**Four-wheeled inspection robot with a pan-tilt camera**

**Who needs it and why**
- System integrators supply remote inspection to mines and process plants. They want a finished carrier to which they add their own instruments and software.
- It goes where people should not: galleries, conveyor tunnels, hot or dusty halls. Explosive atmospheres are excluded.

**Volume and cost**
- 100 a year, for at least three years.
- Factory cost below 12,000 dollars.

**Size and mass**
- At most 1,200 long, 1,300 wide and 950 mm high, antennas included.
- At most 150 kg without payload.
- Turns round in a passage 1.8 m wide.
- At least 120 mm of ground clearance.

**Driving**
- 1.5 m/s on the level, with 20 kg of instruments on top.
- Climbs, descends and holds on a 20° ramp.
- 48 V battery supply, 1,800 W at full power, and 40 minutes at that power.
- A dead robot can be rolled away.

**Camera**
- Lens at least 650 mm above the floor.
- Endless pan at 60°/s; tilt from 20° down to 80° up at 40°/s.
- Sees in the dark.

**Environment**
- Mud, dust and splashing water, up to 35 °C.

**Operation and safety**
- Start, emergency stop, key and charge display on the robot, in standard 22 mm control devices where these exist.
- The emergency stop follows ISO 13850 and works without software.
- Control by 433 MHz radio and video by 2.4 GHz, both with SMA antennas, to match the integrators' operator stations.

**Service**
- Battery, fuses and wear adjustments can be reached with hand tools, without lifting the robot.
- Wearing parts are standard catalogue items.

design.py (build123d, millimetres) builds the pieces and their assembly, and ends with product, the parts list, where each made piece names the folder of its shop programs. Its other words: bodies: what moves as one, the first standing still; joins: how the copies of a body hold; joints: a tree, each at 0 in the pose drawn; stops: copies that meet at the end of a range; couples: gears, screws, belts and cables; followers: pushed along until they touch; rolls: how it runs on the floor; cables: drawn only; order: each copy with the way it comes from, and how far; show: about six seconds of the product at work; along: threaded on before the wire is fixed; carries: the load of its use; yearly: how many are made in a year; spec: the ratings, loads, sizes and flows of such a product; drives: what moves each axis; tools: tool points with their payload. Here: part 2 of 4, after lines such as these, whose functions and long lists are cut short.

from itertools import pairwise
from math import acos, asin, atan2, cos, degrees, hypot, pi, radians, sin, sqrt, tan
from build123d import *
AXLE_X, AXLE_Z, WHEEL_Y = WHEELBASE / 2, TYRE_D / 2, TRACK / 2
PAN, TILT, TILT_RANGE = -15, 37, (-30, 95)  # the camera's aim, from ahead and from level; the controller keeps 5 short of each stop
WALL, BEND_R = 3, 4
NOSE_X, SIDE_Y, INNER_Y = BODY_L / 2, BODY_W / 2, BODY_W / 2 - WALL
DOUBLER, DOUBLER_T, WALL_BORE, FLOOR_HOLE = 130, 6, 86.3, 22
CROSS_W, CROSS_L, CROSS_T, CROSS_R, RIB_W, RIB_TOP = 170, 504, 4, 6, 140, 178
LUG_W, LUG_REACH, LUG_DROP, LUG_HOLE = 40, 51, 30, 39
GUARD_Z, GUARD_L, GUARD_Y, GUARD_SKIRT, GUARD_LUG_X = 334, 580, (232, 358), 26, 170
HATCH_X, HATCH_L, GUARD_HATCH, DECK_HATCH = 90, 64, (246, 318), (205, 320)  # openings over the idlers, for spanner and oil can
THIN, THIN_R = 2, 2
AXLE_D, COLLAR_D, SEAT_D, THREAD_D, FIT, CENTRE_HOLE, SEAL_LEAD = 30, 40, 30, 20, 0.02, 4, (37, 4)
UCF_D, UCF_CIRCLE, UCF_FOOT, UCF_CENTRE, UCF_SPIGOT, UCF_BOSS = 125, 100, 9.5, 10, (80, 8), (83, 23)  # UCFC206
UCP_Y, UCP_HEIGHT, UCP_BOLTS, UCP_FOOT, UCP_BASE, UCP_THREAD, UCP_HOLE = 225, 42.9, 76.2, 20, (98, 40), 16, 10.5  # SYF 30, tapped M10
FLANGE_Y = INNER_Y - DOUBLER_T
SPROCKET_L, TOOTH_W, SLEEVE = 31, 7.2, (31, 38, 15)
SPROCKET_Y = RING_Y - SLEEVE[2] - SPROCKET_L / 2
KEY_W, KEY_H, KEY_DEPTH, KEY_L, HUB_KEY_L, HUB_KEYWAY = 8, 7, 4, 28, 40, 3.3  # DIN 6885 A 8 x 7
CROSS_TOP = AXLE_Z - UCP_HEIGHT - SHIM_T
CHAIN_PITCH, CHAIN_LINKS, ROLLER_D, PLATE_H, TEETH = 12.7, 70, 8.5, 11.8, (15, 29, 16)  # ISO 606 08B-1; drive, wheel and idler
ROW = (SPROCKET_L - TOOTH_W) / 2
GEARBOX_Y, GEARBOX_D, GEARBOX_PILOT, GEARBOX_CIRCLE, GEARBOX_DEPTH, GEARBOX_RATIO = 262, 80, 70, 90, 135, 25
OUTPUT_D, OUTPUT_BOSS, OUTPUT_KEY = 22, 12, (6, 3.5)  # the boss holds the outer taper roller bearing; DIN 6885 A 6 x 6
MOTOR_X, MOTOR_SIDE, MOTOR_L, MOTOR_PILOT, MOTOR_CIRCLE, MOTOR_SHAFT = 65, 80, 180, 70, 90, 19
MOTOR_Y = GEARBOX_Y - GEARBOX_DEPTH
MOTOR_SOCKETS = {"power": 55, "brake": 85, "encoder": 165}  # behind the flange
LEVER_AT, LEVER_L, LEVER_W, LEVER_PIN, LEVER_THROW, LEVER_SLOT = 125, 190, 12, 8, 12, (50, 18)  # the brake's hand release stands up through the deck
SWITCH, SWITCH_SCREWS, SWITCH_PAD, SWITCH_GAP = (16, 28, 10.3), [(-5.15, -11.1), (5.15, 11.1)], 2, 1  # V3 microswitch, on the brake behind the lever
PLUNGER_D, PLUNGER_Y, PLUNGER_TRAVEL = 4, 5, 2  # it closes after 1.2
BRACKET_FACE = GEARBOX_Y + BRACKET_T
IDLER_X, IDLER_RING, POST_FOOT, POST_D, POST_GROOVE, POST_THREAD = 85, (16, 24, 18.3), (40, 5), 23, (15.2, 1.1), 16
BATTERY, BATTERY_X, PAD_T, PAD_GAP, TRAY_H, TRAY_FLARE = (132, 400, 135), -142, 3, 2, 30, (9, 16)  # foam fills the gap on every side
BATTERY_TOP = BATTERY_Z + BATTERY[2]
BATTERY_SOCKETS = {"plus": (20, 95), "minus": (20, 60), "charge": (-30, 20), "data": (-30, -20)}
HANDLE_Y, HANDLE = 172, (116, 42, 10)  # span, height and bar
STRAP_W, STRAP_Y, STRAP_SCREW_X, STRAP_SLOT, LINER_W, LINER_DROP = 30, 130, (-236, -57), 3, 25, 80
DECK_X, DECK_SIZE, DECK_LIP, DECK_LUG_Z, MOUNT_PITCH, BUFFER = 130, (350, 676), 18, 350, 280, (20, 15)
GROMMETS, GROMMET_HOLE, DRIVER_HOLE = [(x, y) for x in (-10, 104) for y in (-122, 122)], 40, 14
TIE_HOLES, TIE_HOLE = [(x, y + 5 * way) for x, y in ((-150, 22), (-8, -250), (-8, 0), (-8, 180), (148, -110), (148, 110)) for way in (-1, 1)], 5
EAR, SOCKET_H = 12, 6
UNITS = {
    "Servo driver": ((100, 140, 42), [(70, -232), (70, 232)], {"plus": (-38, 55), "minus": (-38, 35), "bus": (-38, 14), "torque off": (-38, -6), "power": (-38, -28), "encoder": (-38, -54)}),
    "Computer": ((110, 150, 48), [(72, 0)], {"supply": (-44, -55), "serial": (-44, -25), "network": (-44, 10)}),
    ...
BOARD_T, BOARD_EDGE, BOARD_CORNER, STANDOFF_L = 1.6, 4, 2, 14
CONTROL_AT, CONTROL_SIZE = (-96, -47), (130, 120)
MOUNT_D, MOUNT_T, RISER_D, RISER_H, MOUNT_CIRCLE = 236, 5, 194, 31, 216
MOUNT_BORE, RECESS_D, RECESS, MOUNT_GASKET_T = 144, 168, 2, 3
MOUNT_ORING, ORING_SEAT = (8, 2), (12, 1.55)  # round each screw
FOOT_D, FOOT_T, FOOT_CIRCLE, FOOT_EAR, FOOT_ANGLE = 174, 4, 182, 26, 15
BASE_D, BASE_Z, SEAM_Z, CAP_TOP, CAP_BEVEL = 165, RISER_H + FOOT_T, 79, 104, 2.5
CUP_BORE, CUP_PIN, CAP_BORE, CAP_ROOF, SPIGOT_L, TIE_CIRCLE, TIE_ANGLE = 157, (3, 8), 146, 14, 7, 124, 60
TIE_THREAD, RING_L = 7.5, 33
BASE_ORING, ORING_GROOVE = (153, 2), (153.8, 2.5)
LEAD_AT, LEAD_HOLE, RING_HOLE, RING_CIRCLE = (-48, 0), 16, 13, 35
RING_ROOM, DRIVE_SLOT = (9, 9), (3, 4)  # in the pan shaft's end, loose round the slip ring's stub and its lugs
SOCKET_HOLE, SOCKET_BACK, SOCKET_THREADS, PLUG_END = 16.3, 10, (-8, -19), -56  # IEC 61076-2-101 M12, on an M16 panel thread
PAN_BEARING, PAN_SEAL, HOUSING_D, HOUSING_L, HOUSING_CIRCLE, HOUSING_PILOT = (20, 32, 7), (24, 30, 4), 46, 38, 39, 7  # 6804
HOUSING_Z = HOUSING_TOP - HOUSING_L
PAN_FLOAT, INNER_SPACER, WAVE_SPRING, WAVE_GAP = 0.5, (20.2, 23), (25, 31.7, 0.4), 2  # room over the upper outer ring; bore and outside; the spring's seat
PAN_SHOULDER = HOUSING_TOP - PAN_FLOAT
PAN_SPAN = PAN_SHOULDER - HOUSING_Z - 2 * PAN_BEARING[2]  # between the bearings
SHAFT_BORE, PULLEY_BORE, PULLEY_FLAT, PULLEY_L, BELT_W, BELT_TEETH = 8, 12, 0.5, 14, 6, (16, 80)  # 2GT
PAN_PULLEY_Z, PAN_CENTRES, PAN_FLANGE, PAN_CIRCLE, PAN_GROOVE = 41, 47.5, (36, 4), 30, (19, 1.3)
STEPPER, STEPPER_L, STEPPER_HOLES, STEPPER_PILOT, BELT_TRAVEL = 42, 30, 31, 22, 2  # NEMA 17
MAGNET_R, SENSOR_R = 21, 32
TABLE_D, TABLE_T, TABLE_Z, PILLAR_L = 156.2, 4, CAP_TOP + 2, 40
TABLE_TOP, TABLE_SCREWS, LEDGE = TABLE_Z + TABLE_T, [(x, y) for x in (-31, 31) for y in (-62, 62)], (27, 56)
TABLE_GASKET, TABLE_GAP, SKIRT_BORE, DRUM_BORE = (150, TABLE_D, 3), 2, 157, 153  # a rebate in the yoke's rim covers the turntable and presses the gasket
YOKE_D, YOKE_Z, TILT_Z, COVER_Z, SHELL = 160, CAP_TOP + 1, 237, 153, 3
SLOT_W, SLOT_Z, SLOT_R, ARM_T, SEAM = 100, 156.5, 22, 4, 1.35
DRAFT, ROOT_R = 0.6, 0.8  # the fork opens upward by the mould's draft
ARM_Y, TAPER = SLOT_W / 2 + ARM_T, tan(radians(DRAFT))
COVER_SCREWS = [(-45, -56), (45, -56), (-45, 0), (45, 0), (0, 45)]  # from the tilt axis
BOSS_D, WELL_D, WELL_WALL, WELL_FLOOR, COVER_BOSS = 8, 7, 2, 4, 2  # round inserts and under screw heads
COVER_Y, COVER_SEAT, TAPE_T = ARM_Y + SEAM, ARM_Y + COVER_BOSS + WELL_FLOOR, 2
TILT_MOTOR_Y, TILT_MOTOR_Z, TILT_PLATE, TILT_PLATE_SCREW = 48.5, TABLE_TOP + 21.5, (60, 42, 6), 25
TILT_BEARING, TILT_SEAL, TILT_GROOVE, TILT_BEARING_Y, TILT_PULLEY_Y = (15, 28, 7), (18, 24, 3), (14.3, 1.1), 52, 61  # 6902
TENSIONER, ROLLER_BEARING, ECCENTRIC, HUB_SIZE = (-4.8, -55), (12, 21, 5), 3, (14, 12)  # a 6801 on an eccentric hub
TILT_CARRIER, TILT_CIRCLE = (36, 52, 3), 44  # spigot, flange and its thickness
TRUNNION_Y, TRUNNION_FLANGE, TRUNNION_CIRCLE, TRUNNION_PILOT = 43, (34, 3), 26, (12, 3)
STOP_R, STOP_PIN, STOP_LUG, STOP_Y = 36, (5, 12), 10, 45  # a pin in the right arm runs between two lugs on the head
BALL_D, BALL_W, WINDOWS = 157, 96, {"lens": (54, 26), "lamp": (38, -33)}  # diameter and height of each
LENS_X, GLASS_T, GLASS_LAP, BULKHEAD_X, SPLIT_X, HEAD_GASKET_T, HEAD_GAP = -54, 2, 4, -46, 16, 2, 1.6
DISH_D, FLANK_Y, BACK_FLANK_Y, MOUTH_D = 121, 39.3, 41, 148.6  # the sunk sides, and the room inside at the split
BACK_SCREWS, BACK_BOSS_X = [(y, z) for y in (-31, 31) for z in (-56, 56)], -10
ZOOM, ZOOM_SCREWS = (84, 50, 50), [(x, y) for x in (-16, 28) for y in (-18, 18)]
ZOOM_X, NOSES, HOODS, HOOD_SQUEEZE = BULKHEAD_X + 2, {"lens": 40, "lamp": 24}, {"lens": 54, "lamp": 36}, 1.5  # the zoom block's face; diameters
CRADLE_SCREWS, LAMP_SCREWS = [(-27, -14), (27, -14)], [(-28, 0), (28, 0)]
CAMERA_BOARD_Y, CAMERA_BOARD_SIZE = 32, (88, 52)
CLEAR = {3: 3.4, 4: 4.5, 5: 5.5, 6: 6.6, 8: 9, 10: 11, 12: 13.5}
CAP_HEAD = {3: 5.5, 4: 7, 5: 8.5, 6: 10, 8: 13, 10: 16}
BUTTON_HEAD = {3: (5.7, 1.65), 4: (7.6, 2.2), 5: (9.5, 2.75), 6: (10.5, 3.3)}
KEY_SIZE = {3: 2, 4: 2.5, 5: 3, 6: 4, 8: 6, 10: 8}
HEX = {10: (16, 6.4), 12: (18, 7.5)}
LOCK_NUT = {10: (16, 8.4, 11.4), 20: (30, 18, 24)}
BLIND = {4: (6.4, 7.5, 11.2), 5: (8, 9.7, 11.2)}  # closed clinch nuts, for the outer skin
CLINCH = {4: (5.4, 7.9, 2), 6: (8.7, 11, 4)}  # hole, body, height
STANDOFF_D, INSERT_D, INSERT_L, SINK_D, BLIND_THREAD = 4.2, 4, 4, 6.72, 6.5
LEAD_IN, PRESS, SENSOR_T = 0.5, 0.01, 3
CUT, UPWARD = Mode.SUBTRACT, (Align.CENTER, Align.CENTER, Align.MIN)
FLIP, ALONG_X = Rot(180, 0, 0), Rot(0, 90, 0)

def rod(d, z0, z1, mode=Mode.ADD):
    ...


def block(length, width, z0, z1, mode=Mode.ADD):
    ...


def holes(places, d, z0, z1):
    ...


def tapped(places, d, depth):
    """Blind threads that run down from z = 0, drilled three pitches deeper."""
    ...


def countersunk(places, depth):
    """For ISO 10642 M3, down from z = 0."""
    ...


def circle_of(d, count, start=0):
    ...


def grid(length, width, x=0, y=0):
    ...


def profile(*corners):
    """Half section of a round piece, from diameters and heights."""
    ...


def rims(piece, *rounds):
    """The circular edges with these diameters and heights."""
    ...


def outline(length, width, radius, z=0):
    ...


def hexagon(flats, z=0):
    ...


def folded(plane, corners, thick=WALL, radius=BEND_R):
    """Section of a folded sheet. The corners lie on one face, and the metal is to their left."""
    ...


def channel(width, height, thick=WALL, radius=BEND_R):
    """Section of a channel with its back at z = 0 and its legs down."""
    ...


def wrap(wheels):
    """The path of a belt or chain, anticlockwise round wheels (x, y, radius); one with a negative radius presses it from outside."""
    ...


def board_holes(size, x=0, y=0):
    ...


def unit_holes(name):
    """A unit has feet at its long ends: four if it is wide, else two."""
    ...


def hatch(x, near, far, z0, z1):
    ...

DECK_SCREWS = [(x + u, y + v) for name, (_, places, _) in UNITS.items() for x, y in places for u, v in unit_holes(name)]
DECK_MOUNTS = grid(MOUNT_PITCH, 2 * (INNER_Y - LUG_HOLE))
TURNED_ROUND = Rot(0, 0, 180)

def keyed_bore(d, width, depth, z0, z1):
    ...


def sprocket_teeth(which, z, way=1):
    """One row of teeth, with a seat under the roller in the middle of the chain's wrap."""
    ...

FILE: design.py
def idler_seat(row):
    """From the bracket to the idler's ring, for the outer (1) or the inner (-1) chain."""
    return SPROCKET_Y + row * ROW - IDLER_RING[2] / 2 - BRACKET_FACE


def make_idler_post(row=1):
    """At peak torque it carries 1.7 kN and 68 Nm: its foot stays shut under the M12's 38 kN, bears 80 MPa, and slips at 5.7 kN."""
    (foot_d, foot_t), journal, seat = POST_FOOT, IDLER_RING[0] - FIT, idler_seat(row)
    clip, tip = seat + IDLER_RING[2], seat + IDLER_RING[2] + 3.5
    with BuildPart() as post:
        revolve(profile((0, 0), (foot_d, 0), (foot_d, foot_t), (POST_D, foot_t), (POST_D, seat), (journal, seat), (journal, tip), (0, tip)))
        chamfer(rims(post, (foot_d, 0), (foot_d, foot_t), (journal, tip)), LEAD_IN)
        groove(journal, POST_GROOVE[0], clip, POST_GROOVE[1])  # DIN 471 16 x 1
        tapped([FLIP], 12, POST_THREAD)
    return post.part


def make_short_idler_post():
    return make_idler_post(-1)


def make_idler_sprocket():
    with BuildPart() as sprocket:
        extrude(sprocket_teeth(2, 0), TOOTH_W)
        rod(44, -6, 6)  # round its bearing's outer ring
        rod(IDLER_RING[1] + 0.1, -6, 6, CUT)
    return sprocket.part


GEARBOX_INPUT = Pos(MOTOR_X, 0, -GEARBOX_DEPTH) * Rot(0, -90, 0)  # the motor's flange, z along its shaft
ON_BRAKE = Pos(MOTOR_SIDE / 2 + SWITCH_PAD, 0, -LEVER_AT - LEVER_W / 2 - SWITCH_GAP - SWITCH[0] / 2) * ALONG_X  # the switch's pad on the motor: x to the rear, z up
PLUNGER = Pos(-SWITCH[0] / 2, PLUNGER_Y, SWITCH[2] / 2) * ALONG_X


def make_gearbox():
    """z = 0 is the output face; the motor lies on +x."""
    with BuildPart() as case:
        rod(GEARBOX_D, GEARBOX_D / 2 - GEARBOX_DEPTH, -12)
        extrude(outline(GEARBOX_D, GEARBOX_D, 8), -12)
        rod(GEARBOX_PILOT, 0, OUTPUT_BOSS)
        with Locations((0, 0, -GEARBOX_DEPTH)):
            Box(GEARBOX_D, GEARBOX_D, GEARBOX_D)
        extrude(GEARBOX_INPUT * outline(MOTOR_SIDE, MOTOR_SIDE, 6), 14)
        with Locations(GEARBOX_INPUT):
            rod(GEARBOX_D - 6, 14, MOTOR_X - GEARBOX_D / 2)
            rod(MOTOR_PILOT, 0, 4, CUT)
            rod(34.1, 0, MOTOR_X - 11, CUT)
            rod(46.1, 37.95, 48.05, CUT)
            holes(circle_of(MOTOR_CIRCLE, 4, 45), 6, 0, 14)
        rod(OUTPUT_D + 0.1, -GEARBOX_DEPTH - 12, OUTPUT_BOSS, CUT)
        rod(56.1, -60.05, -19.95, CUT)
        holes(circle_of(GEARBOX_CIRCLE, 4, 45), 6, -12, 0)
    return case.part


def make_gearbox_output():
    key_w, key_depth = OUTPUT_KEY
    with BuildPart() as shaft:
        rod(OUTPUT_D, -GEARBOX_DEPTH - 10, SPROCKET_Y + SPROCKET_L / 2 - GEARBOX_Y)
        rod(56, -60, -20)  # planet carrier
        with BuildSketch(Plane.YZ.offset(OUTPUT_D / 2 - key_depth)):
            with Locations((0, SPROCKET_Y - GEARBOX_Y)):
                SlotOverall(KEY_L, key_w, rotation=90)
        extrude(amount=key_depth, mode=CUT)
    return shaft.part


def make_gearbox_input():
    with BuildPart() as hub:
        rod(34, 5, MOTOR_X - 12)
        rod(46, 38, 48)  # bevel pinion
        keyed_bore(MOTOR_SHAFT, 6, 2.8, 5, 37)
    return hub.part


def make_drive_motor():
    """z = 0 is the flange; stator, brake and encoder lie behind it, their sockets on +x."""
    with BuildPart() as motor:
        extrude(outline(MOTOR_SIDE, MOTOR_SIDE, 6), -8)
        rod(MOTOR_PILOT, 0, 3)
        for side, start, end in ((MOTOR_SIDE - 2, 8, 95), (MOTOR_SIDE, 95, 150), (MOTOR_SIDE - 8, 150, MOTOR_L)):
            with BuildSketch(Plane.XY.offset(-start)) as body:
                Rectangle(side, side)
                with Locations(*circle_of(MOTOR_CIRCLE + 14, 4, 45)):
                    Circle(15, mode=CUT)
            extrude(amount=start - end)
        for behind in MOTOR_SOCKETS.values():
            with Locations(Pos(0, 0, -behind) * ALONG_X):
                block(18, 22, 30, MOTOR_SIDE / 2 + 12)
        with Locations(ON_BRAKE):
            block(*SWITCH[:2], -SWITCH_PAD, 0)
            holes(SWITCH_SCREWS, 3, -8, 0)
        holes(circle_of(MOTOR_CIRCLE, 4, 45), CLEAR[6], -8, 0)
        rod(MOTOR_SHAFT + 0.1, -160, 3, CUT)
        rod(42.1, -88.05, -19.95, CUT)
        holes([Pos(0, 0, -LEVER_AT) * Rot(way * 90, 0, 0) for way in (-1, 1)], LEVER_PIN + 0.1, MOTOR_SIDE / 2 - 10, MOTOR_SIDE / 2)
    return motor.part


def make_brake_lever():
    """A stirrup on the brake, z up from its pivot. Pushed forward, it latches and holds the brake off, so that a dead robot can be rolled."""
    inner = MOTOR_SIDE + 0.4
    with BuildPart() as lever:
        block(LEVER_W, inner + 6, -8, inner / 2 + 10)
        block(LEVER_W, inner, -8, inner / 2 + 4, CUT)
        with Locations(Rot(90, 0, 0), Rot(-90, 0, 0)):
            rod(LEVER_PIN, inner / 2 - 9, inner / 2)
        revolve(profile((0, inner / 2 + 10), (8, inner / 2 + 10), (8, LEVER_L - 30), (14, LEVER_L - 26), (14, LEVER_L - 2), (10, LEVER_L), (0, LEVER_L)))
    return lever.part


def make_release_switch():
    """Closed only while the lever is home and presses it. A released brake, a loose switch or a broken lead drops the safety relay."""
    with BuildPart() as switch:
        extrude(outline(*SWITCH[:2], 2), SWITCH[2])
        holes(SWITCH_SCREWS, 3.2, 0, SWITCH[2])
        holes([PLUNGER], PLUNGER_D + 0.1, 0, 7)
    return switch.part


def make_release_plunger():
    with BuildPart() as plunger:
        rod(PLUNGER_D, -SWITCH_GAP, 6)
        fillet(rims(plunger, (PLUNGER_D, -SWITCH_GAP)), 1)
    return plunger.part


def make_drive_rotor():
    with BuildPart() as rotor:
        rod(MOTOR_SHAFT, -158, 35)
        rod(42, -88, -20)
        with Locations((MOTOR_SHAFT / 2, 0)):
            block(5, 6, 9, 33)  # its key
    return rotor.part


def make_chain_guard():
    inner, outer = GUARD_Y
    with BuildPart() as guard:
        extrude(folded(Plane.YZ, [(outer, THIN), (inner, THIN), (inner, THIN - GUARD_SKIRT)], THIN, THIN_R), GUARD_L / 2, both=True)
        holes([(way * GUARD_LUG_X, INNER_Y - LUG_HOLE) for way in (-1, 1)], CLEAR[6], 0, THIN)
        for way in (-1, 1):
            hatch(way * HATCH_X, *GUARD_HATCH, 0, THIN)
    return guard.part


# ---------------------------------------------------------------- Battery and deck
def make_battery():
    with BuildPart() as pack:
        block(*BATTERY[:2], 0, BATTERY[2])
        fillet(pack.edges(), 5)
        with Locations(*BATTERY_SOCKETS.values()):
            rod(16, BATTERY[2], BATTERY[2] + SOCKET_H)
        span, height, bar = HANDLE
        bail = folded(Plane.XZ, [(span / 2, 0), (span / 2, height), (-span / 2, height), (-span / 2, 0)], bar, bar)
        for way in (-1, 1):
            extrude(Pos(0, way * HANDLE_Y, BATTERY[2]) * bail, bar, both=True)
    return pack.part


def make_battery_pad():
    with BuildPart() as pad:
        extrude(outline(BATTERY[0] - 12, BATTERY[1] - 12, 5), PAD_T)
    return pad.part


def make_end_pad():
    with BuildPart() as pad:
        block(BATTERY[0] - 32, PAD_T, BEND_R + WALL + 2, TRAY_H - 2)
    return pad.part


STRAP_FRONT, STRAP_REAR, STRAP_TOP = BATTERY_X - BATTERY[0] / 2 - PAD_GAP, BATTERY_X + BATTERY[0] / 2 + PAD_GAP, BATTERY_TOP + PAD_GAP


def make_battery_strap():
    corners = [(STRAP_SCREW_X[0] - 10, CROSS_TOP), (STRAP_FRONT, CROSS_TOP), (STRAP_FRONT, STRAP_TOP), (STRAP_REAR, STRAP_TOP), (STRAP_REAR, RIB_TOP), (STRAP_SCREW_X[1] + 10, RIB_TOP)]
    with BuildPart() as strap:
        extrude(folded(Plane.XZ, corners, THIN, THIN_R), STRAP_W / 2, both=True)
        with BuildSketch(*[Plane((x, 0, z)) for x, z in zip(STRAP_SCREW_X, (CROSS_TOP, RIB_TOP))]):
            SlotCenterToCenter(STRAP_SLOT, CLEAR[6])
        extrude(amount=THIN, mode=CUT)
    return strap.part


def make_strap_liner():
    """Foam tape inside a strap, at its free thickness."""
    low = STRAP_TOP - LINER_DROP
    with BuildPart() as liner:
        with BuildSketch(Plane.XZ) as section:
            with Locations((BATTERY_X, low)):
                Rectangle(STRAP_REAR - STRAP_FRONT, LINER_DROP, align=(Align.CENTER, Align.MIN))
                fillet(section.vertices().group_by(Axis.Y)[-1], THIN_R)
                Rectangle(STRAP_REAR - STRAP_FRONT - 2 * PAD_T, LINER_DROP - PAD_T, align=(Align.CENTER, Align.MIN), mode=CUT)
        extrude(amount=LINER_W / 2, both=True)
    return liner.part


def make_deck():
    with BuildPart() as deck:
        extrude(channel(DECK_SIZE[0], DECK_LIP), DECK_SIZE[1] / 2, both=True)
        holes(DECK_MOUNTS, CLEAR[6], -WALL, 0)
        holes(DECK_SCREWS, CLINCH[4][0], -WALL, 0)
        holes(board_holes(CONTROL_SIZE, *CONTROL_AT), STANDOFF_D, -WALL, 0)
        holes(GROMMETS, GROMMET_HOLE, -WALL, 0)
        holes(TIE_HOLES, TIE_HOLE, -WALL, 0)  # a cable tie through each pair
        holes([(GUARD_LUG_X - DECK_X, side * (INNER_Y - LUG_HOLE)) for side in (-1, 1)], DRIVER_HOLE, -WALL, 0)  # over the guards' rear screws
        for side in (-1, 1):
            hatch(HATCH_X - DECK_X, side * DECK_HATCH[0], side * DECK_HATCH[1], -WALL, 0)
            extrude(Pos(MOTOR_X + LEVER_AT - 14 - DECK_X, side * MOTOR_Y) * outline(*LEVER_SLOT, 6), -WALL, mode=CUT)
    return deck.part


def make_rubber_mount():
    with BuildPart() as mount:
        rod(BUFFER[0], 0, BUFFER[1])
        rod(6, -10, 0)
        rod(6, BUFFER[1] - 8, BUFFER[1], CUT)
    return mount.part


def make_grommet(hole, sheet):
    bore, lip, bead = hole - 4, hole + 4, 1.1 * hole
    with BuildPart() as grommet:
        revolve(profile((bore, -sheet - 2), (hole - 1, -sheet - 2), (bead, -sheet), (hole, -sheet), (hole, 0), (lip, 0), (lip, 2), (bore, 2)))
    return grommet.part


def make_floor_plug():
    """z = 0 is the floor's outside."""
    with BuildPart() as plug:
        revolve(profile((0, 2), (FLOOR_HOLE + 4, 2), (FLOOR_HOLE + 6, 0), (FLOOR_HOLE, 0), (FLOOR_HOLE, -WALL), (FLOOR_HOLE + 2.4, -WALL), (FLOOR_HOLE - 1, -WALL - 3), (FLOOR_HOLE - 5, -WALL - 3),
                        (FLOOR_HOLE - 5, 0), (0, 0)))
    return plug.part


def make_unit(name, fins=0):
    """A cased unit with mounting feet, sockets on top and, if it runs warm, fins."""
    (length, width, height), _, sockets = UNITS[name]
    with BuildPart() as unit:
        extrude(outline(length if length >= 100 else min(length, 30), width + 2 * EAR, 3) if width > length else outline(length + 2 * EAR, min(width, 30), 3), WALL)
        extrude(outline(length, width, length / 2 - 1 if name == "Contactor" else 3), height)
        if fins:
            with Locations((length / 2 - 4 * fins - 2, 0)), GridLocations(8, 0, fins, 1):
                block(5, width, height - 10, height, CUT)
        with Locations(*sockets.values()):
            block(12, 12, height, height + SOCKET_H)
        holes(unit_holes(name), CLEAR[4], 0, WALL)
    return unit.part


def bare_board(size):
    extrude(outline(*size, BOARD_CORNER), BOARD_T)
    holes(board_holes(size), 3.2, 0, BOARD_T)


def make_control_board():
    with BuildPart() as board:
        bare_board(CONTROL_SIZE)
    return board.part


def make_camera_board():
    with BuildPart() as board:
        bare_board(CAMERA_BOARD_SIZE)
    return board.part


# ---------------------------------------------------------------- Camera base and pan axis
FOOT_SCREWS, TIE_SCREWS = circle_of(FOOT_CIRCLE, 3, FOOT_ANGLE), circle_of(TIE_CIRCLE, 3, TIE_ANGLE)
RING_SCREWS, HOUSING_SCREWS = circle_of(RING_CIRCLE, 3), circle_of(HOUSING_CIRCLE, 3, 90)
PAN_SCREWS, TILT_SCREWS = circle_of(PAN_CIRCLE, 3, 90), circle_of(TILT_CIRCLE, 3, 90)
TRUNNION_SCREWS, STEPPER_SCREWS = circle_of(TRUNNION_CIRCLE, 3, 90), grid(STEPPER_HOLES, STEPPER_HOLES)
TILT_PLATE_Y, TILT_CENTRES, TILT_JOURNAL = -TILT_MOTOR_Y - TILT_PLATE[2] / 2, TILT_Z - TILT_MOTOR_Z, TILT_BEARING[0] - FIT
CUP_PINS = circle_of(CUP_BORE - CUP_PIN[0] - 0.1, 3)  # centre the cup, and so the pan shaft, on the slip ring
HUB_SHOULDER = TILT_PULLEY_Y + 4 - ROLLER_BEARING[2] / 2 - ARM_Y - COVER_BOSS
TILT_PLATE_SCREWS = [(way * TILT_PLATE_SCREW, TILT_PLATE_Y) for way in (-1, 1)]


def make_camera_mount():
    with BuildPart() as mount:
        revolve(profile((MOUNT_BORE, RECESS), (RECESS_D, RECESS), (RECESS_D, 0), (MOUNT_D, 0), (MOUNT_D, MOUNT_T), (RISER_D, MOUNT_T), (RISER_D, RISER_H),
                        (RECESS_D, RISER_H), (RECESS_D, RISER_H - RECESS), (MOUNT_BORE, RISER_H - RECESS)))
        chamfer(rims(mount, (MOUNT_D, MOUNT_T), (RISER_D, RISER_H)), 1)
        holes(circle_of(MOUNT_CIRCLE, 4), CLEAR[6], 0, MOUNT_T)
        holes(circle_of(MOUNT_CIRCLE, 4), ORING_SEAT[0], 0, ORING_SEAT[1])
        tapped([(x, y, RISER_H) for x, y in FOOT_SCREWS], 5, 12)
    return mount.part


def make_mount_gasket():
    """Soft closed-cell EPDM sponge at its free thickness: the thin lid keeps it squeezed between the screws."""
    with BuildPart() as gasket:
        rod(RECESS_D - 3, 0, MOUNT_GASKET_T)
        rod(MOUNT_BORE + 2, 0, MOUNT_GASKET_T, CUT)
    return gasket.part


def make_foot_plate():
    with BuildPart() as foot:
        with BuildSketch():
            Circle(FOOT_D / 2)
            with PolarLocations(FOOT_CIRCLE / 2 - 10, 3, FOOT_ANGLE):
                SlotCenterToCenter(20, FOOT_EAR)
        extrude(amount=FOOT_T)
        holes(FOOT_SCREWS, CLEAR[5], 0, FOOT_T)
        holes(TIE_SCREWS, CLEAR[4], 0, FOOT_T)
        holes(RING_SCREWS, 3, 0, FOOT_T)
        holes(CUP_PINS, CUP_PIN[0] - 2 * PRESS, 0, FOOT_T)
        holes([LEAD_AT], LEAD_HOLE, 0, FOOT_T)
        rod(RING_HOLE, 0, FOOT_T, CUT)
    return foot.part


def make_base_cup():
    """A plain ring; the foot plate is its floor."""
    height = SEAM_Z - BASE_Z
    with BuildPart() as cup:
        revolve(profile((CUP_BORE, 0), (BASE_D, 0), (BASE_D, height), (CUP_BORE, height)))
        chamfer(rims(cup, (BASE_D, height), (CUP_BORE, height)), 0.8)
        chamfer(rims(cup, (BASE_D, 0), (CUP_BORE, 0)), 0.3)
    return cup.part


def make_camera_socket():
    """Ends the camera's tail, and goes through its bracket from behind; z = 0 is the bracket's back."""
    panel, coupling = SOCKET_THREADS
    with BuildPart() as socket:
        extrude(hexagon(19), 4)
        rod(13, 4, SOCKET_BACK)
        rod(16, panel, 0)
        rod(12, coupling, panel)
    return socket.part


def make_socket_nut():
    with BuildPart() as nut:
        extrude(hexagon(19), 3)
        rod(16, 0, 3, CUT)
    return nut.part


def make_camera_plug():
    seat = SOCKET_THREADS[1]
    with BuildPart() as plug:
        revolve(profile((12, seat + 8), (16, seat + 8), (16, seat - 7), (14, seat - 7), (14, PLUG_END + 8), (11, PLUG_END), (0, PLUG_END), (0, seat), (12, seat)))
    return plug.part


def make_base_cap():
    """z = 0 is the seam."""
    top, spigot, (groove_d, groove_w) = CAP_TOP - SEAM_Z, CUP_BORE - 0.1, ORING_GROOVE
    roof, groove_z = top - CAP_ROOF, -SPIGOT_L / 2
    with BuildPart() as cap:
        revolve(profile((CAP_BORE, -SPIGOT_L), (spigot, -SPIGOT_L), (spigot, 0), (BASE_D, 0), (BASE_D, top), (PAN_SEAL[1], top), (PAN_SEAL[1], roof + HOUSING_PILOT),
                        (HOUSING_D, roof + HOUSING_PILOT), (HOUSING_D, roof), (CAP_BORE, roof)))
        chamfer(rims(cap, (BASE_D, top)), CAP_BEVEL)
        chamfer(rims(cap, (BASE_D, 0), (spigot, -SPIGOT_L), (PAN_SEAL[1], top)), LEAD_IN)
        low, high = groove_z - groove_w / 2, groove_z + groove_w / 2
        revolve(profile((groove_d, low), (BASE_D, low), (BASE_D, high), (groove_d, high)), mode=CUT)
        countersunk([(x, y, top) for x, y in HOUSING_SCREWS], CAP_ROOF)
        tapped([Pos(x, y, roof) * FLIP for x, y in TIE_SCREWS], 4, TIE_THREAD)
    return cap.part


def make_pan_housing():
    """The lower outer ring is bonded in it, on the motor plate; the upper one slides, and the wave spring pushes it up."""
    d, bore = HOUSING_D - 0.05, PAN_BEARING[1] + FIT
    with BuildPart() as housing:
        revolve(profile((bore, 0), (d, 0), (d, HOUSING_L), (bore, HOUSING_L)))
        chamfer(rims(housing, (d, 0), (d, HOUSING_L), (bore, 0), (bore, HOUSING_L)), LEAD_IN)
        tapped([(x, y, HOUSING_L) for x, y in HOUSING_SCREWS], 3, 8)
        tapped([Pos(x, y) * FLIP for x, y in HOUSING_SCREWS], 3, 8)
    return housing.part


def make_bearing_spacer():
    d, length = PAN_BEARING[1] - 0.1, PAN_SPAN - WAVE_GAP
    with BuildPart() as spacer:
        revolve(profile((28.5, 0), (d, 0), (d, length), (28.5, length)))
        chamfer(rims(spacer, (d, 0), (d, length)), 0.3)
    return spacer.part


def make_inner_spacer():
    """Stops the lower bearing's inner ring, so that the press doesn't bear on the balls."""
    bore, d = INNER_SPACER
    with BuildPart() as spacer:
        revolve(profile((bore, 0), (d, 0), (d, PAN_SPAN), (bore, PAN_SPAN)))
        chamfer(rims(spacer, (bore, 0), (bore, PAN_SPAN)), 0.3)
    return spacer.part


def make_wave_spring():
    """Preloads the pan bearings back to back with 90 N, against the 20 N that they carry. Its crests stand 0.1 into what they press."""
    bore, d, thick = WAVE_SPRING
    rise = WAVE_GAP + 0.2 - thick
    edges = [Edge.make_spline([(across / 2 * cos(a), across / 2 * sin(a), rise * sin(1.5 * a) ** 2 - 0.1) for a in map(radians, range(10, 351, 10))]) for across in (bore, d)]
    with BuildPart() as spring:
        extrude(Face.make_surface_from_curves(*edges), thick, dir=(0, 0, 1))
    return spring.part


def groove(d, root, z0, width):
    revolve(profile((root, z0), (d + 1, z0), (d + 1, z0 + width), (root, z0 + width)), mode=CUT)


def pulley_flat(z0, z1):
    with Locations((PULLEY_BORE / 2 - PULLEY_FLAT + 1, 0)):
        block(2, PULLEY_BORE, z0, z1, CUT)


def make_pan_shaft():
    journal, end, (flange_d, flange_t) = PAN_BEARING[0] + PRESS, PULLEY_BORE - FIT, PAN_FLANGE
    shoulder, top = PAN_PULLEY_Z + PULLEY_L, TABLE_TOP + flange_t
    with BuildPart() as shaft:
        revolve(profile((SHAFT_BORE, PAN_PULLEY_Z), (end, PAN_PULLEY_Z), (end, shoulder), (journal, shoulder), (journal, PAN_SHOULDER), (PAN_SEAL[0], PAN_SHOULDER),
                        (PAN_SEAL[0], TABLE_TOP), (flange_d, TABLE_TOP), (flange_d, top), (SHAFT_BORE, top)))
        chamfer(rims(shaft, (end, PAN_PULLEY_Z), (journal, shoulder), (SHAFT_BORE, top)), LEAD_IN)
        chamfer(rims(shaft, (PAN_SEAL[0], PAN_SHOULDER)), 0.8)  # leaves the 22 that a 6804 needs
        rod(RING_ROOM[0], PAN_PULLEY_Z, PAN_PULLEY_Z + RING_ROOM[1], CUT)
        block(DRIVE_SLOT[0], PULLEY_BORE, PAN_PULLEY_Z, PAN_PULLEY_Z + DRIVE_SLOT[1], CUT)
        groove(journal, PAN_GROOVE[0], HOUSING_Z - PAN_GROOVE[1], PAN_GROOVE[1])  # DIN 471 20 x 1.2
        pulley_flat(shoulder - 7, shoulder - 1)
        holes(PAN_SCREWS, CLEAR[3], TABLE_TOP, top)
    return shaft.part

def make_pan_motor_plate():
    with BuildPart() as plate:
        with BuildSketch() as blank:
            Circle(HOUSING_D / 2 + 2)
            with Locations((PAN_CENTRES - 8, 0)):
                RectangleRounded(STEPPER + 16, STEPPER, 5)
            with Locations((-SENSOR_R + 6, 0)):
                SlotOverall(26, 14)
            Circle(14.5, mode=CUT)  # its rim retains the lower bearing
            with Locations((PAN_CENTRES, 0)):
                SlotCenterToCenter(BELT_TRAVEL, STEPPER_PILOT + 0.5, mode=CUT)
                with Locations(*STEPPER_SCREWS):
                    SlotCenterToCenter(BELT_TRAVEL, CLEAR[3], mode=CUT)
        extrude(blank.sketch, WALL)
        holes(HOUSING_SCREWS, CLEAR[3], 0, WALL)
        holes([(-SENSOR_R, 0)], 3, 0, WALL)
    return plate.part


def make_turntable():
    with BuildPart() as table:
        rod(TABLE_D, 0, TABLE_T)
        rod(PAN_SEAL[0] + 0.3, 0, TABLE_T, CUT)
        holes(PAN_SCREWS, 3, 0, TABLE_T)
        holes(board_holes(CAMERA_BOARD_SIZE, 0, CAMERA_BOARD_Y), STANDOFF_D, 0, TABLE_T)
        countersunk([Pos(x, y) * FLIP for x, y in TABLE_SCREWS + TILT_PLATE_SCREWS], TABLE_T)
    return table.part


def make_tilt_motor_plate():
    """Stands on its lower edge, y = 0."""
    width, height, thick = TILT_PLATE
    with BuildPart() as plate:
        with BuildSketch():
            RectangleRounded(width, height, 2, align=(Align.CENTER, Align.MIN))
            with Locations((0, TILT_MOTOR_Z - TABLE_TOP)):
                Circle(STEPPER_PILOT / 2 + 0.1, mode=CUT)
                with Locations(*STEPPER_SCREWS):
                    Circle(CLEAR[3] / 2, mode=CUT)
        extrude(amount=thick)
        tapped([Pos(way * TILT_PLATE_SCREW, 0, thick / 2) * Rot(90, 0, 0) for way in (-1, 1)], 3, 8)
    return plate.part


def make_table_gasket():
    bore, d, thick = TABLE_GASKET
    with BuildPart() as gasket:
        rod(d, 0, thick)
        rod(bore, 0, thick, CUT)
    return gasket.part


# ---------------------------------------------------------------- Yoke and head, moulded
LEFT_ARM = Plane((0, 0, 0), x_dir=(1, 0, 0), z_dir=(0, -1, 0)).location  # on the tilt axis: y up, z outward
ARMS = [LEFT_ARM, TURNED_ROUND * LEFT_ARM]
HUB_AT = LEFT_ARM * Pos(*TENSIONER) * Rot(0, 0, -90)  # the tensioner's screw lies below its roller's axis
ARM_BOSSES = [arm * Pos(x, y) for arm in ARMS for x, y in COVER_SCREWS] + [HUB_AT * Pos(ECCENTRIC, 0)]
BACKWARD = Plane.YZ.location  # x across, y up, z to the back of the head
STOP_PIN_AT = Rot(0, sum(TILT_RANGE) / 2, 0) * ARMS[1] * Pos(STOP_R, 0)
STOP_SWEEP = (TILT_RANGE[1] - TILT_RANGE[0]) / 2 + 2 * degrees(asin((STOP_PIN[0] + STOP_LUG) / 4 / STOP_R))
STOP_LUGS = [Rot(0, way * STOP_SWEEP, 0) * ARMS[1] * Pos(STOP_R, 0) for way in (-1, 1)]


def bullet(d, bottom):
    """A drum with a round top about the tilt axis, z = 0."""
    with BuildSketch(Plane.XZ) as half:
        with BuildLine():
            Polyline((0, d / 2), (0, bottom), (d / 2, bottom), (d / 2, 0))
            CenterArc((0, 0), d / 2, 0, 90)
        make_face()
    return half.sketch


def peg(d, tip, root, mode=Mode.ADD):
    """A moulded boss or a core pin: d across at its tip, and drafted from there."""
    length = abs(root - tip)
    with Locations(Pos(0, 0, tip) * (FLIP if root < tip else Rot())):
        Cone(d / 2, d / 2 + TAPER * length, length, align=UPWARD, mode=mode)


def inside_corners(body):
    """The long edges at which two faces meet in a hollow."""
    def hollow(edge):
        middle, faces = edge @ 0.5, [face for face in body.faces() if edge in face.edges()]
        a, b = faces[0].normal_at(middle), faces[-1].normal_at(middle)
        return a.get_angle(b) > 20 and body.is_inside(middle + (a - b).normalized() * 0.2)
    return [edge for edge in body.edges() if edge.length > 10 and hollow(edge)]


def fork(half, floor, radius, taper=0):
    """Section of a round-cornered U about the tilt axis."""
    with BuildSketch(Plane.YZ) as section:
        Polygon(*[(side * (half + taper * z), z) for side, z in ((-1, floor), (1, floor), (1, YOKE_D), (-1, YOKE_D))], align=None)
        fillet(section.vertices().sort_by(Axis.Y)[:2], radius)
    return section.sketch


def beside_arms(face, seam):
    """Section of the room that the side covers take; their seam falls outward by the draft."""
    with BuildSketch(Plane.YZ) as section:
        Polygon((face, seam), (face + YOKE_D, seam - TAPER * YOKE_D), (face + YOKE_D, YOKE_D), (face, YOKE_D), align=None)
        mirror(about=Plane.YZ)
    return section.sketch


DRUM_Z, SADDLE_Z, SADDLE_R = YOKE_Z - TILT_Z, SLOT_Z - TILT_Z - SHELL, SLOT_R + SHELL
SLOT = fork(SLOT_W / 2, SLOT_Z - TILT_Z, SLOT_R, TAPER)
GASKET_SEAT, DRUM_TOP = TABLE_TOP + TABLE_GAP - TILT_Z, SADDLE_Z + SADDLE_R
DRUM_STEPS = [(SKIRT_BORE, DRUM_Z), (SKIRT_BORE, GASKET_SEAT), (DRUM_BORE, GASKET_SEAT), (DRUM_BORE, DRUM_TOP)]
DRUM_ROOM = profile((0, DRUM_Z), *[(d - 2 * TAPER * (z - DRUM_Z), z) for d, z in DRUM_STEPS], (0, DRUM_TOP))


def make_yoke():
    feet, pad = TABLE_TOP + PILLAR_L - TILT_Z, ARM_Y + TILT_CARRIER[2]
    with BuildPart() as room:
        revolve(DRUM_ROOM)
        extrude(fork(ARM_Y, SADDLE_Z, SADDLE_R), YOKE_D, both=True, mode=CUT)
        with GridLocations(2 * LEDGE[0] + YOKE_D, 2 * LEDGE[1] + YOKE_D, 2, 2):
            block(YOKE_D, YOKE_D, feet, 0, CUT)  # four ledges under the covers stand on the pillars
    with BuildPart() as yoke:
        revolve(bullet(YOKE_D, DRUM_Z))
        extrude(SLOT, YOKE_D, both=True, mode=CUT)
        extrude(beside_arms(ARM_Y, COVER_Z - TILT_Z), YOKE_D, both=True, mode=CUT)
        add(room.part, mode=CUT)
        with Locations(LEFT_ARM * Pos(0, -SENSOR_R)):
            peg(BOSS_D, pad, ARM_Y - 1)
        with Locations(*ARM_BOSSES):
            peg(BOSS_D, ARM_Y + COVER_BOSS, ARM_Y - 1)
        with Locations(STOP_PIN_AT):
            peg(STOP_PIN[0] + 2 * WELL_WALL, STOP_Y + STOP_PIN[1], ARM_Y - 1)
        fillet([edge for edge in inside_corners(yoke.part) if edge.center().Z > GASKET_SEAT + 1], ROOT_R)
        holes(TABLE_SCREWS, CLEAR[3], feet, COVER_Z - TILT_Z)
        holes([STOP_PIN_AT], STOP_PIN[0] + 0.1, STOP_Y, STOP_Y + STOP_PIN[1])
        holes(ARM_BOSSES, INSERT_D, ARM_Y + COVER_BOSS - INSERT_L - 0.5, ARM_Y + COVER_BOSS)
        holes([LEFT_ARM * Pos(0, -SENSOR_R)], INSERT_D, pad - INSERT_L - 1, pad)
        with Locations(*ARMS):
            rod(TILT_CARRIER[0] + 0.2, 0, ARM_Y, CUT)
            holes(TILT_SCREWS, INSERT_D, 0, ARM_Y)
    return yoke.part


def make_side_cover():
    with BuildPart() as room:
        revolve(bullet(YOKE_D - 2 * SHELL, DRUM_Z))
        with Locations(LEFT_ARM), Locations(*COVER_SCREWS):
            peg(WELL_D + 2 * WELL_WALL, ARM_Y + COVER_BOSS, YOKE_D, CUT)
    with BuildPart() as side:
        revolve(bullet(YOKE_D, DRUM_Z))
        add(room.part, mode=CUT)
        fillet(inside_corners(side.part), ROOT_R)
        extrude(beside_arms(COVER_Y, COVER_Z - TILT_Z + SEAM), YOKE_D, both=True, mode=Mode.INTERSECT)
        split(bisect_by=Plane.XZ)
        with Locations(LEFT_ARM), Locations(*COVER_SCREWS):
            rod(CLEAR[3], 0, YOKE_D, CUT)
            peg(WELL_D, COVER_SEAT, YOKE_D, CUT)
    return side.part


def make_cover_seal():
    """Foam tape in a cover's seam, at its free thickness."""
    near, far = (SEAM - TAPE_T) / 2, (SEAM + TAPE_T) / 2
    with BuildPart() as tape:
        revolve(bullet(YOKE_D - 0.4, DRUM_Z))
        revolve(bullet(YOKE_D - 2 * SHELL, DRUM_Z), mode=CUT)
        extrude(beside_arms(ARM_Y + near, COVER_Z - TILT_Z + near), YOKE_D, both=True, mode=Mode.INTERSECT)
        extrude(beside_arms(ARM_Y + far, COVER_Z - TILT_Z + far), YOKE_D, both=True, mode=CUT)
        split(bisect_by=Plane.XZ)
    return tape.part


def between_flanks(half, taper, mode=Mode.INTERSECT):
    """Two flat flanks that stand so far out at the split, and open toward the back by the taper."""
    with BuildSketch() as plan:
        Polygon(*[(SPLIT_X + way * BALL_D, side * (half + way * taper * BALL_D)) for way, side in ((-1, -1), (1, -1), (1, 1), (-1, 1))], align=None)
    extrude(plan.sketch, BALL_D, both=True, mode=mode)


def ball(d, half, taper=0):
    with BuildPart() as body:
        with Locations(Rot(90, 180, 0)):
            Sphere(d / 2)
        between_flanks(half, taper)
    return body.part


def window_seat(window):
    """The plane that a glass lies on, square to the ball's radius and just under its skin."""
    d, height = WINDOWS[window]
    rim = sqrt(BALL_D ** 2 - d ** 2) / 2
    out = Vector(-sqrt(rim ** 2 - height ** 2), 0, height) / rim
    return Plane(out * (rim - GLASS_T - 0.3), x_dir=(0, 1, 0), z_dir=out)


def window_bore(window, wider=0, deeper=0, mode=CUT):
    """Runs from the seat straight ahead."""
    with BuildSketch(window_seat(window).offset(-deeper)) as seat:
        Circle(WINDOWS[window][0] / 2 + wider)
    extrude(seat.sketch, 30, dir=(-1, 0, 0), mode=mode)


def make_head():
    inner_r, lamp_screws = BALL_D / 2 - SHELL, [(y, z + WINDOWS["lamp"][1]) for y, z in LAMP_SCREWS]
    bosses = [(CRADLE_SCREWS + lamp_screws, BULKHEAD_X), (BACK_SCREWS, BACK_BOSS_X)]
    with BuildPart() as pins:
        for places, face in bosses:
            with Locations(BACKWARD), Locations(*places):
                rod(INSERT_D, face - INSERT_L - 0.5, face)
                peg(3.1, face - 36, face)  # cores the boss on down to the shell
        add(ball(BALL_D - 4, BALL_W), mode=Mode.INTERSECT)
    with BuildPart() as room:
        with BuildSketch():
            Circle(inner_r)
            Rectangle(inner_r, inner_r, align=Align.MIN)
            Polygon((-inner_r, 0), (SPLIT_X, 0), (SPLIT_X, MOUTH_D / 2), (-inner_r, MOUTH_D / 2 - TAPER * (SPLIT_X + inner_r)), align=None, mode=Mode.INTERSECT)
        revolve(axis=Axis.X)
        between_flanks(FLANK_Y, TAPER)
        for window in WINDOWS:
            window_bore(window, wider=2, deeper=SHELL)
        with Locations(BACKWARD):
            for places, face in bosses:
                with Locations(*places):
                    peg(BOSS_D, face, -BALL_D, CUT)
    with BuildPart() as head:
        add(ball(BALL_D, BALL_W / 2))
        split(bisect_by=Plane.YZ.offset(SPLIT_X), keep=Keep.BOTTOM)
        add(room.part, mode=CUT)
        with Locations(*ARMS):
            peg(DISH_D, TRUNNION_Y, BALL_W, CUT)
        with Locations(*STOP_LUGS):
            peg(STOP_LUG, BALL_W / 2, TRUNNION_Y - 1)
        fillet(inside_corners(head.part), ROOT_R)
        with Locations(*STOP_LUGS):
            peg(STOP_LUG - 2 * WELL_WALL, TRUNNION_Y, BALL_W, CUT)
        add(pins.part, mode=CUT)
        for window in WINDOWS:
            window_bore(window)
            window_bore(window, wider=-GLASS_LAP, deeper=SHELL + 1)
        with Locations(*ARMS):
            rod(TRUNNION_PILOT[0] + 0.2, FLANK_Y - 2, TRUNNION_Y, CUT)
            holes(TRUNNION_SCREWS, INSERT_D, FLANK_Y - 2, TRUNNION_Y)
    return head.part


def make_head_back():
    with BuildPart() as dishes:
        with Locations(*ARMS):
            peg(DISH_D, TRUNNION_Y, BALL_W)
        between_flanks(TRUNNION_Y, TAPER, CUT)
    with BuildPart() as wells:
        with Locations(BACKWARD), Locations(*BACK_SCREWS):
            peg(WELL_D + 2 * WELL_WALL, BACK_BOSS_X, BALL_D)  # they meet the head's bosses, and so limit the gasket's squeeze
        add(ball(BALL_D - SHELL, TRUNNION_Y), mode=Mode.INTERSECT)
    with BuildPart() as back:
        add(ball(BALL_D, BALL_W / 2, -TAPER))
        split(bisect_by=Plane.YZ.offset(SPLIT_X + HEAD_GAP))
        add([ball(BALL_D - 2 * SHELL, BACK_FLANK_Y, -TAPER), dishes.part], mode=CUT)
        add(wells.part)
        fillet(inside_corners(back.part), ROOT_R)
        with Locations(BACKWARD), Locations(*BACK_SCREWS):
            rod(CLEAR[3], BACK_BOSS_X, BALL_D, CUT)
            peg(WELL_D, BACK_BOSS_X + WELL_FLOOR, BALL_D, CUT)
    return back.part


def make_head_gasket():
    rim_r = sqrt((BALL_D / 2) ** 2 - (SPLIT_X + HEAD_GAP) ** 2) - 0.2
    with BuildSketch() as inner:
        Circle(rim_r - SHELL)
        Rectangle(2 * FLANK_Y, BALL_D, mode=Mode.INTERSECT)
    with BuildPart() as gasket:
        with BuildSketch():
            Circle(rim_r)
            Rectangle(2 * TRUNNION_Y - 0.4, BALL_D, mode=Mode.INTERSECT)
            add(inner.sketch, mode=CUT)
        extrude(amount=HEAD_GASKET_T)
    return gasket.part


def make_glass(window):
    with BuildPart() as glass:
        rod(WINDOWS[window][0] - 2, 0, GLASS_T)
    return glass.part


def make_cradle():
    shelf, leg = WINDOWS["lens"][1] - ZOOM[2] / 2, CRADLE_SCREWS[0][1] - 6
    with BuildPart() as cradle:
        extrude(folded(Plane.XZ, [(ZOOM_SCREWS[-1][0] + 8, shelf), (BULKHEAD_X, shelf), (BULKHEAD_X, leg)], THIN, THIN_R), CRADLE_SCREWS[1][0] + 5, both=True)
        with Locations((BULKHEAD_X, 0)):
            block(24, 2 * CRADLE_SCREWS[1][0] - 11, leg, shelf, CUT)  # clears the lamp
        with Locations((20, -ZOOM[1] / 2 - 5), (20, ZOOM[1] / 2 + 5)):
            block(100, 10, shelf - THIN, shelf, CUT)  # clears the cable
        holes(ZOOM_SCREWS, CLEAR[3], shelf - THIN, shelf)
        with Locations(BACKWARD):
            holes(CRADLE_SCREWS, CLEAR[3], BULKHEAD_X, BULKHEAD_X + THIN)
    return cradle.part


def make_zoom_block():
    length, width, height = ZOOM
    with BuildPart() as zoom:
        with Locations((ZOOM_X + length / 2, 0)):
            block(length, width, 0, height)
        with Locations(Pos(0, 0, height / 2) * ALONG_X):
            rod(NOSES["lens"], LENS_X, ZOOM_X)
            rod(32, LENS_X, LENS_X + 2, CUT)
        holes(ZOOM_SCREWS, 3, 0, 6)
    return zoom.part


def make_lamp():
    with BuildPart() as lamp:
        rod(34, 0, 24)
        rod(NOSES["lamp"], LENS_X - BULKHEAD_X, 0)
        with BuildSketch():
            SlotCenterToCenter(2 * LAMP_SCREWS[1][0], 9)
        extrude(amount=THIN)
        for z in range(6, 22, 4):
            groove(34, 22, z, 2)  # cooling fins
        holes(LAMP_SCREWS, CLEAR[3], 0, THIN)
    return lamp.part


HOOD_ROOTS = {"lens": ZOOM_X, "lamp": BULKHEAD_X}


def hood_cut(window):
    """Length on the axis and mitre of a hood, at which its end is squeezed on the ledge behind the glass."""
    ledge, height = window_seat(window).offset(-SHELL), WINDOWS[window][1]
    reach = (ledge.origin.length - height * ledge.z_dir.Z) / -ledge.z_dir.X
    return round(reach + HOOD_ROOTS[window] + HOOD_SQUEEZE, 1), round(-degrees(asin(ledge.z_dir.Z)), 1)


def make_hood(window):
    """A sleeve of black open-cell foam, at its free length. Lens and lamp each get a chamber of their own, so that no infrared reaches the lens inside the head."""
    length, mitre = hood_cut(window)
    with BuildPart() as hood:
        rod(HOODS[window], 0, 2 * length)
        rod(NOSES[window], 0, 2 * length, CUT)
        split(bisect_by=Plane(Pos(0, 0, length) * Rot(0, -mitre, 0)), keep=Keep.BOTTOM)
    return hood.part


def make_lens_hood():
    return make_hood("lens")


def make_lamp_hood():
    return make_hood("lamp")


def make_desiccant():
    with BuildPart() as sachet:
        extrude(outline(40, 26, 4), 5)
    return sachet.part


def trunnion(end_steps):
    """Pilot, flange, seal track and journal that both trunnions share; z counts from the head's middle."""
    (pilot_d, pilot_l), (flange_d, flange_t), journal = TRUNNION_PILOT, TRUNNION_FLANGE, TILT_JOURNAL
    inner, face, tip = TRUNNION_Y - pilot_l, TRUNNION_Y + flange_t, end_steps[-1][1]
    revolve(profile((0, inner), (pilot_d, inner), (pilot_d, TRUNNION_Y), (flange_d, TRUNNION_Y), (flange_d, face), (TILT_SEAL[0], face),
                    (TILT_SEAL[0], TILT_BEARING_Y), (journal, TILT_BEARING_Y), *end_steps, (0, tip)))
    groove(journal, TILT_GROOVE[0], TILT_BEARING_Y + TILT_BEARING[2], TILT_GROOVE[1])  # DIN 471 15 x 1
    holes(TRUNNION_SCREWS, CLEAR[3], TRUNNION_Y, face)


def make_drive_trunnion():
    end, tip = PULLEY_BORE - FIT, TILT_PULLEY_Y + PULLEY_L
    with BuildPart() as stub:
        trunnion([(TILT_JOURNAL, TILT_PULLEY_Y), (end, TILT_PULLEY_Y), (end, tip)])
        chamfer(rims(stub, (end, tip), (TILT_JOURNAL, TILT_PULLEY_Y), (TILT_SEAL[0], TILT_BEARING_Y), (TRUNNION_PILOT[0], TRUNNION_Y - TRUNNION_PILOT[1])), 0.3)
        pulley_flat(tip - 6, tip)
    return stub.part


def make_cable_trunnion():
    tip = TILT_PULLEY_Y + 0.5
    with BuildPart() as stub:
        trunnion([(TILT_JOURNAL, tip)])
        rod(SHAFT_BORE, 0, tip, CUT)
        chamfer(rims(stub, (TILT_JOURNAL, tip), (TILT_SEAL[0], TILT_BEARING_Y), (TRUNNION_PILOT[0], TRUNNION_Y - TRUNNION_PILOT[1])), 0.3)
    return stub.part


def make_tilt_carrier():
    (spigot, flange_d, flange_t), inner, outer = TILT_CARRIER, TILT_BEARING_Y - TILT_SEAL[2], TILT_BEARING_Y + TILT_BEARING[2]
    bore = TILT_BEARING[1] - PRESS
    with BuildPart() as carrier:
        revolve(profile((TILT_SEAL[1], inner), (spigot, inner), (spigot, ARM_Y), (flange_d, ARM_Y), (flange_d, ARM_Y + flange_t), (spigot - 2, ARM_Y + flange_t), (spigot - 2, outer),
                        (bore, outer), (bore, TILT_BEARING_Y), (TILT_SEAL[1], TILT_BEARING_Y)))
        chamfer(rims(carrier, (spigot, inner), (bore, outer), (TILT_SEAL[1], inner)), LEAD_IN)
        holes(TILT_SCREWS, CLEAR[3], ARM_Y, ARM_Y + flange_t)
    return carrier.part


def make_tensioner_hub():
    """Swung about its screw by a pin in the other hole, it sets the tilt belt."""
    (d, length), seat = HUB_SIZE, ROLLER_BEARING[0] + PRESS
    with BuildPart() as hub:
        revolve(profile((0, 0), (d, 0), (d, HUB_SHOULDER), (seat, HUB_SHOULDER), (seat, length), (0, length)))
        chamfer(rims(hub, (d, 0), (seat, length)), 0.3)
        holes([(-ECCENTRIC, 0), (ECCENTRIC, 0)], CLEAR[3], 0, length)
    return hub.part


def make_stepper():
    with BuildPart() as motor:
        block(STEPPER, STEPPER, -STEPPER_L, 0)
        chamfer(motor.edges().filter_by(Axis.Z), 4)
        rod(STEPPER_PILOT, 0, 2)
        with Locations((0, -STEPPER / 2)):
            block(16, 12, 3 - STEPPER_L, 11 - STEPPER_L)  # its JST PH socket
        holes(STEPPER_SCREWS, 3, -5, 0)
        rod(5.1, 2 - STEPPER_L, 2, CUT)
        rod(22.1, -23.05, -6.95, CUT)
    return motor.part


def make_stepper_rotor():
    with BuildPart() as rotor:
        rod(5, 3 - STEPPER_L, 18)
        rod(22, -23, -7)
        with Locations((3, 0)):
            block(2, 5, 3, 18, CUT)
    return rotor.part


def tip_d(teeth):
    return 2 * teeth / pi - 0.5


def make_pulley(teeth, bore, hub):
    """Flanged teeth from z = 0 to 8, and the hub beyond them."""
    with BuildPart() as pulley:
        with BuildSketch():
            Circle(tip_d(teeth) / 2)
            with PolarLocations(tip_d(teeth) / 2 - 0.15, teeth):
                Circle(0.55, mode=CUT)
        extrude(amount=8)
        rod(tip_d(teeth) + 4, 0, 0.5)
        rod(tip_d(teeth) + 4, 7.5, 8)
        rod(hub, 8, PULLEY_L)
        rod(bore, 0, PULLEY_L, CUT)
        holes([Pos(0, 0, PULLEY_L - 3) * ALONG_X], 3, 0, hub / 2)
        if teeth == BELT_TEETH[1]:
            holes([(0, -MAGNET_R)], 6, 0, 8)
    return pulley.part


def make_belt(centres, rollers=()):
    """Round the large pulley at the origin and the small one below it; its teeth are left off."""
    (small, large), thick = (tip_d(teeth) / 2 for teeth in BELT_TEETH), 0.9
    wheels = [(0, 0, large), *[(x, y, -ROLLER_BEARING[1] / 2 - thick) for x, y in rollers], (0, -centres, small)]
    with BuildPart() as belt:
        with BuildSketch(Plane.XY.offset(1)):
            add(Face(wrap([(x, y, r + thick) for x, y, r in wheels]), [wrap(wheels)]))
        extrude(amount=BELT_W)
    return belt.part


def make_index_sensor():
    with BuildPart() as sensor:
        with Locations((4.5, 0)):
            block(17, 8, 0, SENSOR_T)
        rod(CLEAR[3], 0, SENSOR_T, CUT)
    return sensor.part


def make_slip_ring():
    with BuildPart() as ring:
        revolve(profile((0, -RING_L), (22, -RING_L), (22, -2.5), (44, -2.5), (44, 0), (7.9, 0), (7.9, -1.95), (14.1, -1.95), (14.1, -20.05), (0, -20.05)))
        holes(RING_SCREWS, CLEAR[3], -2.5, 0)
    return ring.part


def make_slip_ring_rotor():
    with BuildPart() as rotor:
        revolve(profile((0, -20), (14, -20), (14, -2), (7.8, -2), (7.8, 17), (0, 17)))
        block(DRIVE_SLOT[0] - 0.8, PULLEY_BORE - 1.2, PAN_PULLEY_Z - RISER_H, PAN_PULLEY_Z - RISER_H + 3)  # two lugs, which the pan shaft drives
    return rotor.part


# ---------------------------------------------------------------- Standard parts
def make_cap_screw(d, length):
    with BuildPart() as screw:
        rod(CAP_HEAD[d], 0, d)
        rod(d, -length, 0)
        extrude(hexagon(KEY_SIZE[d], d), -0.55 * d, mode=CUT)
    return screw.part


def make_button_screw(d, length):
    head, height = BUTTON_HEAD[d]
    with BuildPart() as screw:
        with BuildSketch(Plane.XZ):
            with BuildLine():
                Polyline((0.22 * head, height), (0, height), (0, -length), (d / 2, -length), (d / 2, 0), (head / 2, 0), (head / 2, 0.15 * height))
                RadiusArc((0.22 * head, height), (head / 2, 0.15 * height), 0.6 * head)
            make_face()
        revolve()
        extrude(hexagon(KEY_SIZE[d], height), -0.7 * height, mode=CUT)
    return screw.part


def make_countersunk_screw(length):
    with BuildPart() as screw:
        revolve(profile((0, 0), (0, -length), (3, -length), (3, (3 - SINK_D) / 2), (SINK_D, 0)))
        extrude(hexagon(KEY_SIZE[3]), -1.3, mode=CUT)
    return screw.part


def make_hex_bolt(d, length):
    with BuildPart() as bolt:
        extrude(hexagon(HEX[d][0]), HEX[d][1])
        rod(d, -length, 0)
    return bolt.part


def make_set_screw(d, length):
    with BuildPart() as screw:
        revolve(profile((0, 0), (0, -length), (0.8 * d, -length), (d, 0.1 * d - length), (d, 0)))
        extrude(hexagon(d / 2), -0.39 * length, mode=CUT)
    return screw.part


def make_lock_nut(d):
    flats, height, overall = LOCK_NUT[d]
    with BuildPart() as nut:
        extrude(hexagon(flats), height)
        revolve(profile((0, height), (0.94 * flats, height), (0.8 * flats, overall), (0, overall)))
        rod(d, 0, overall, CUT)
    return nut.part


def make_ring(bore, d, width):
    """A washer, a bearing ring or a standoff."""
    with BuildPart() as ring:
        rod(d, 0, width)
        rod(bore, 0, width, CUT)
    return ring.part


def make_pillar():
    with BuildPart() as pillar:
        extrude(hexagon(5.5), PILLAR_L)
        rod(3, 0, 8, CUT)
        rod(3, PILLAR_L - 8, PILLAR_L, CUT)
    return pillar.part


def make_blind_standoff():
    with BuildPart() as standoff:
        rod(STANDOFF_D, 0, STANDOFF_L)
        rod(3, STANDOFF_L - BLIND_THREAD, STANDOFF_L, CUT)
    return standoff.part


def make_dowel(d, length):
    with BuildPart() as pin:
        rod(d, 0, length)
        chamfer(pin.edges().filter_by(GeomType.CIRCLE), 0.1 * d)
    return pin.part


def make_insert():
    with BuildPart() as insert:
        rod(INSERT_D, -INSERT_L, 0)
        rod(3, -INSERT_L, 0, CUT)
    return insert.part


def make_clinch_nut(d):
    shank, body, height = CLINCH[d]
    with BuildPart() as nut:
        revolve(profile((d, -0.9), (shank, -0.9), (shank, 0), (body, 0), (body, height), (d, height)))
    return nut.part


def make_blind_nut(d):
    shank, body, height = BLIND[d]
    with BuildPart() as nut:
        revolve(profile((d, -1.4), (shank, -1.4), (shank, 0), (body, 0), (body, height), (0, height), (0, BLIND_THREAD), (d, BLIND_THREAD)))
    return nut.part


def make_circlip(root, thick):
    with BuildPart() as clip:
        rod(root + 4, 0, thick)
        rod(root, 0, thick, CUT)
        with Locations((root / 2, 0)):
            block(root, 2, 0, thick, CUT)
    return clip.part


def make_o_ring(bore, cord):
    with BuildPart() as ring:
        Torus((bore + cord) / 2, cord / 2)
    return ring.part


def make_magnet():
    with BuildPart() as magnet:
        rod(6, 0, 3)
    return magnet.part


# ---------------------------------------------------------------- Where the copies stand
def outward(x, side):
    """On a wheel's or a gearbox's axis, in the robot's middle plane: x up, z outward."""
    return Plane((x, 0, AXLE_Z), x_dir=(0, 0, 1), z_dir=(0, side, 0)).location


def spread(frames, places, z=0, turn=Rot()):
    """In each frame, each place at height z."""
    return [frame * Pos(x, y, z) * turn for frame in frames for x, y in places]


def raised(frames, z, turn=Rot()):
    return spread(frames, [(0, 0)], z, turn)


def radial(frames, r, z):
    """A set screw on +x, its socket at radius r."""
    return [frame * Pos(r, 0, z) * ALONG_X for frame in frames]


SIDES = {"left": -1, "right": 1}
CORNERS = {f"{hand} {end}": (side, way) for hand, side in SIDES.items() for end, way in (("front", -1), ("rear", 1))}
WORLD, BOTH_SIDES = [Pos()], [TURNED_ROUND, Pos()]
WALLS = [outward(way * AXLE_X, side) for side, way in CORNERS.values()]
AXLES = [wall * Rot(0, 0, -teeth * 360 / TEETH[1]) for wall, teeth in zip(WALLS, (0, 3, 0, 0))]
WHEELS = [axle * Pos(0, 0, WHEEL_Y) * Rot(0, 0, -45 - 45 * way) for axle, (_, way) in zip(AXLES, CORNERS.values())]
INSERTS = [axle * place for axle in AXLES for place in (Pos(0, 0, FLANGE_Y - UCF_CENTRE) * FLIP, Pos(0, 0, UCP_Y))]
PILLOWS = [Pos(way * AXLE_X, side * UCP_Y) for side, way in CORNERS.values()]
PILLOW_SCREWS = [(-UCP_BOLTS / 2, 0), (UCP_BOLTS / 2, 0)]
DRIVES = [outward(0, side) for side in SIDES.values()]
GEARBOXES = [Plane((0, side * GEARBOX_Y, AXLE_Z), x_dir=(1, 0, 0), z_dir=(0, side, 0)).location for side in SIDES.values()]
MOTORS = [Plane((MOTOR_X, side * MOTOR_Y, AXLE_Z), x_dir=(0, 0, 1), z_dir=(-1, 0, 0)).location for side in SIDES.values()]
SWITCHES = [motor * ON_BRAKE for motor in MOTORS]
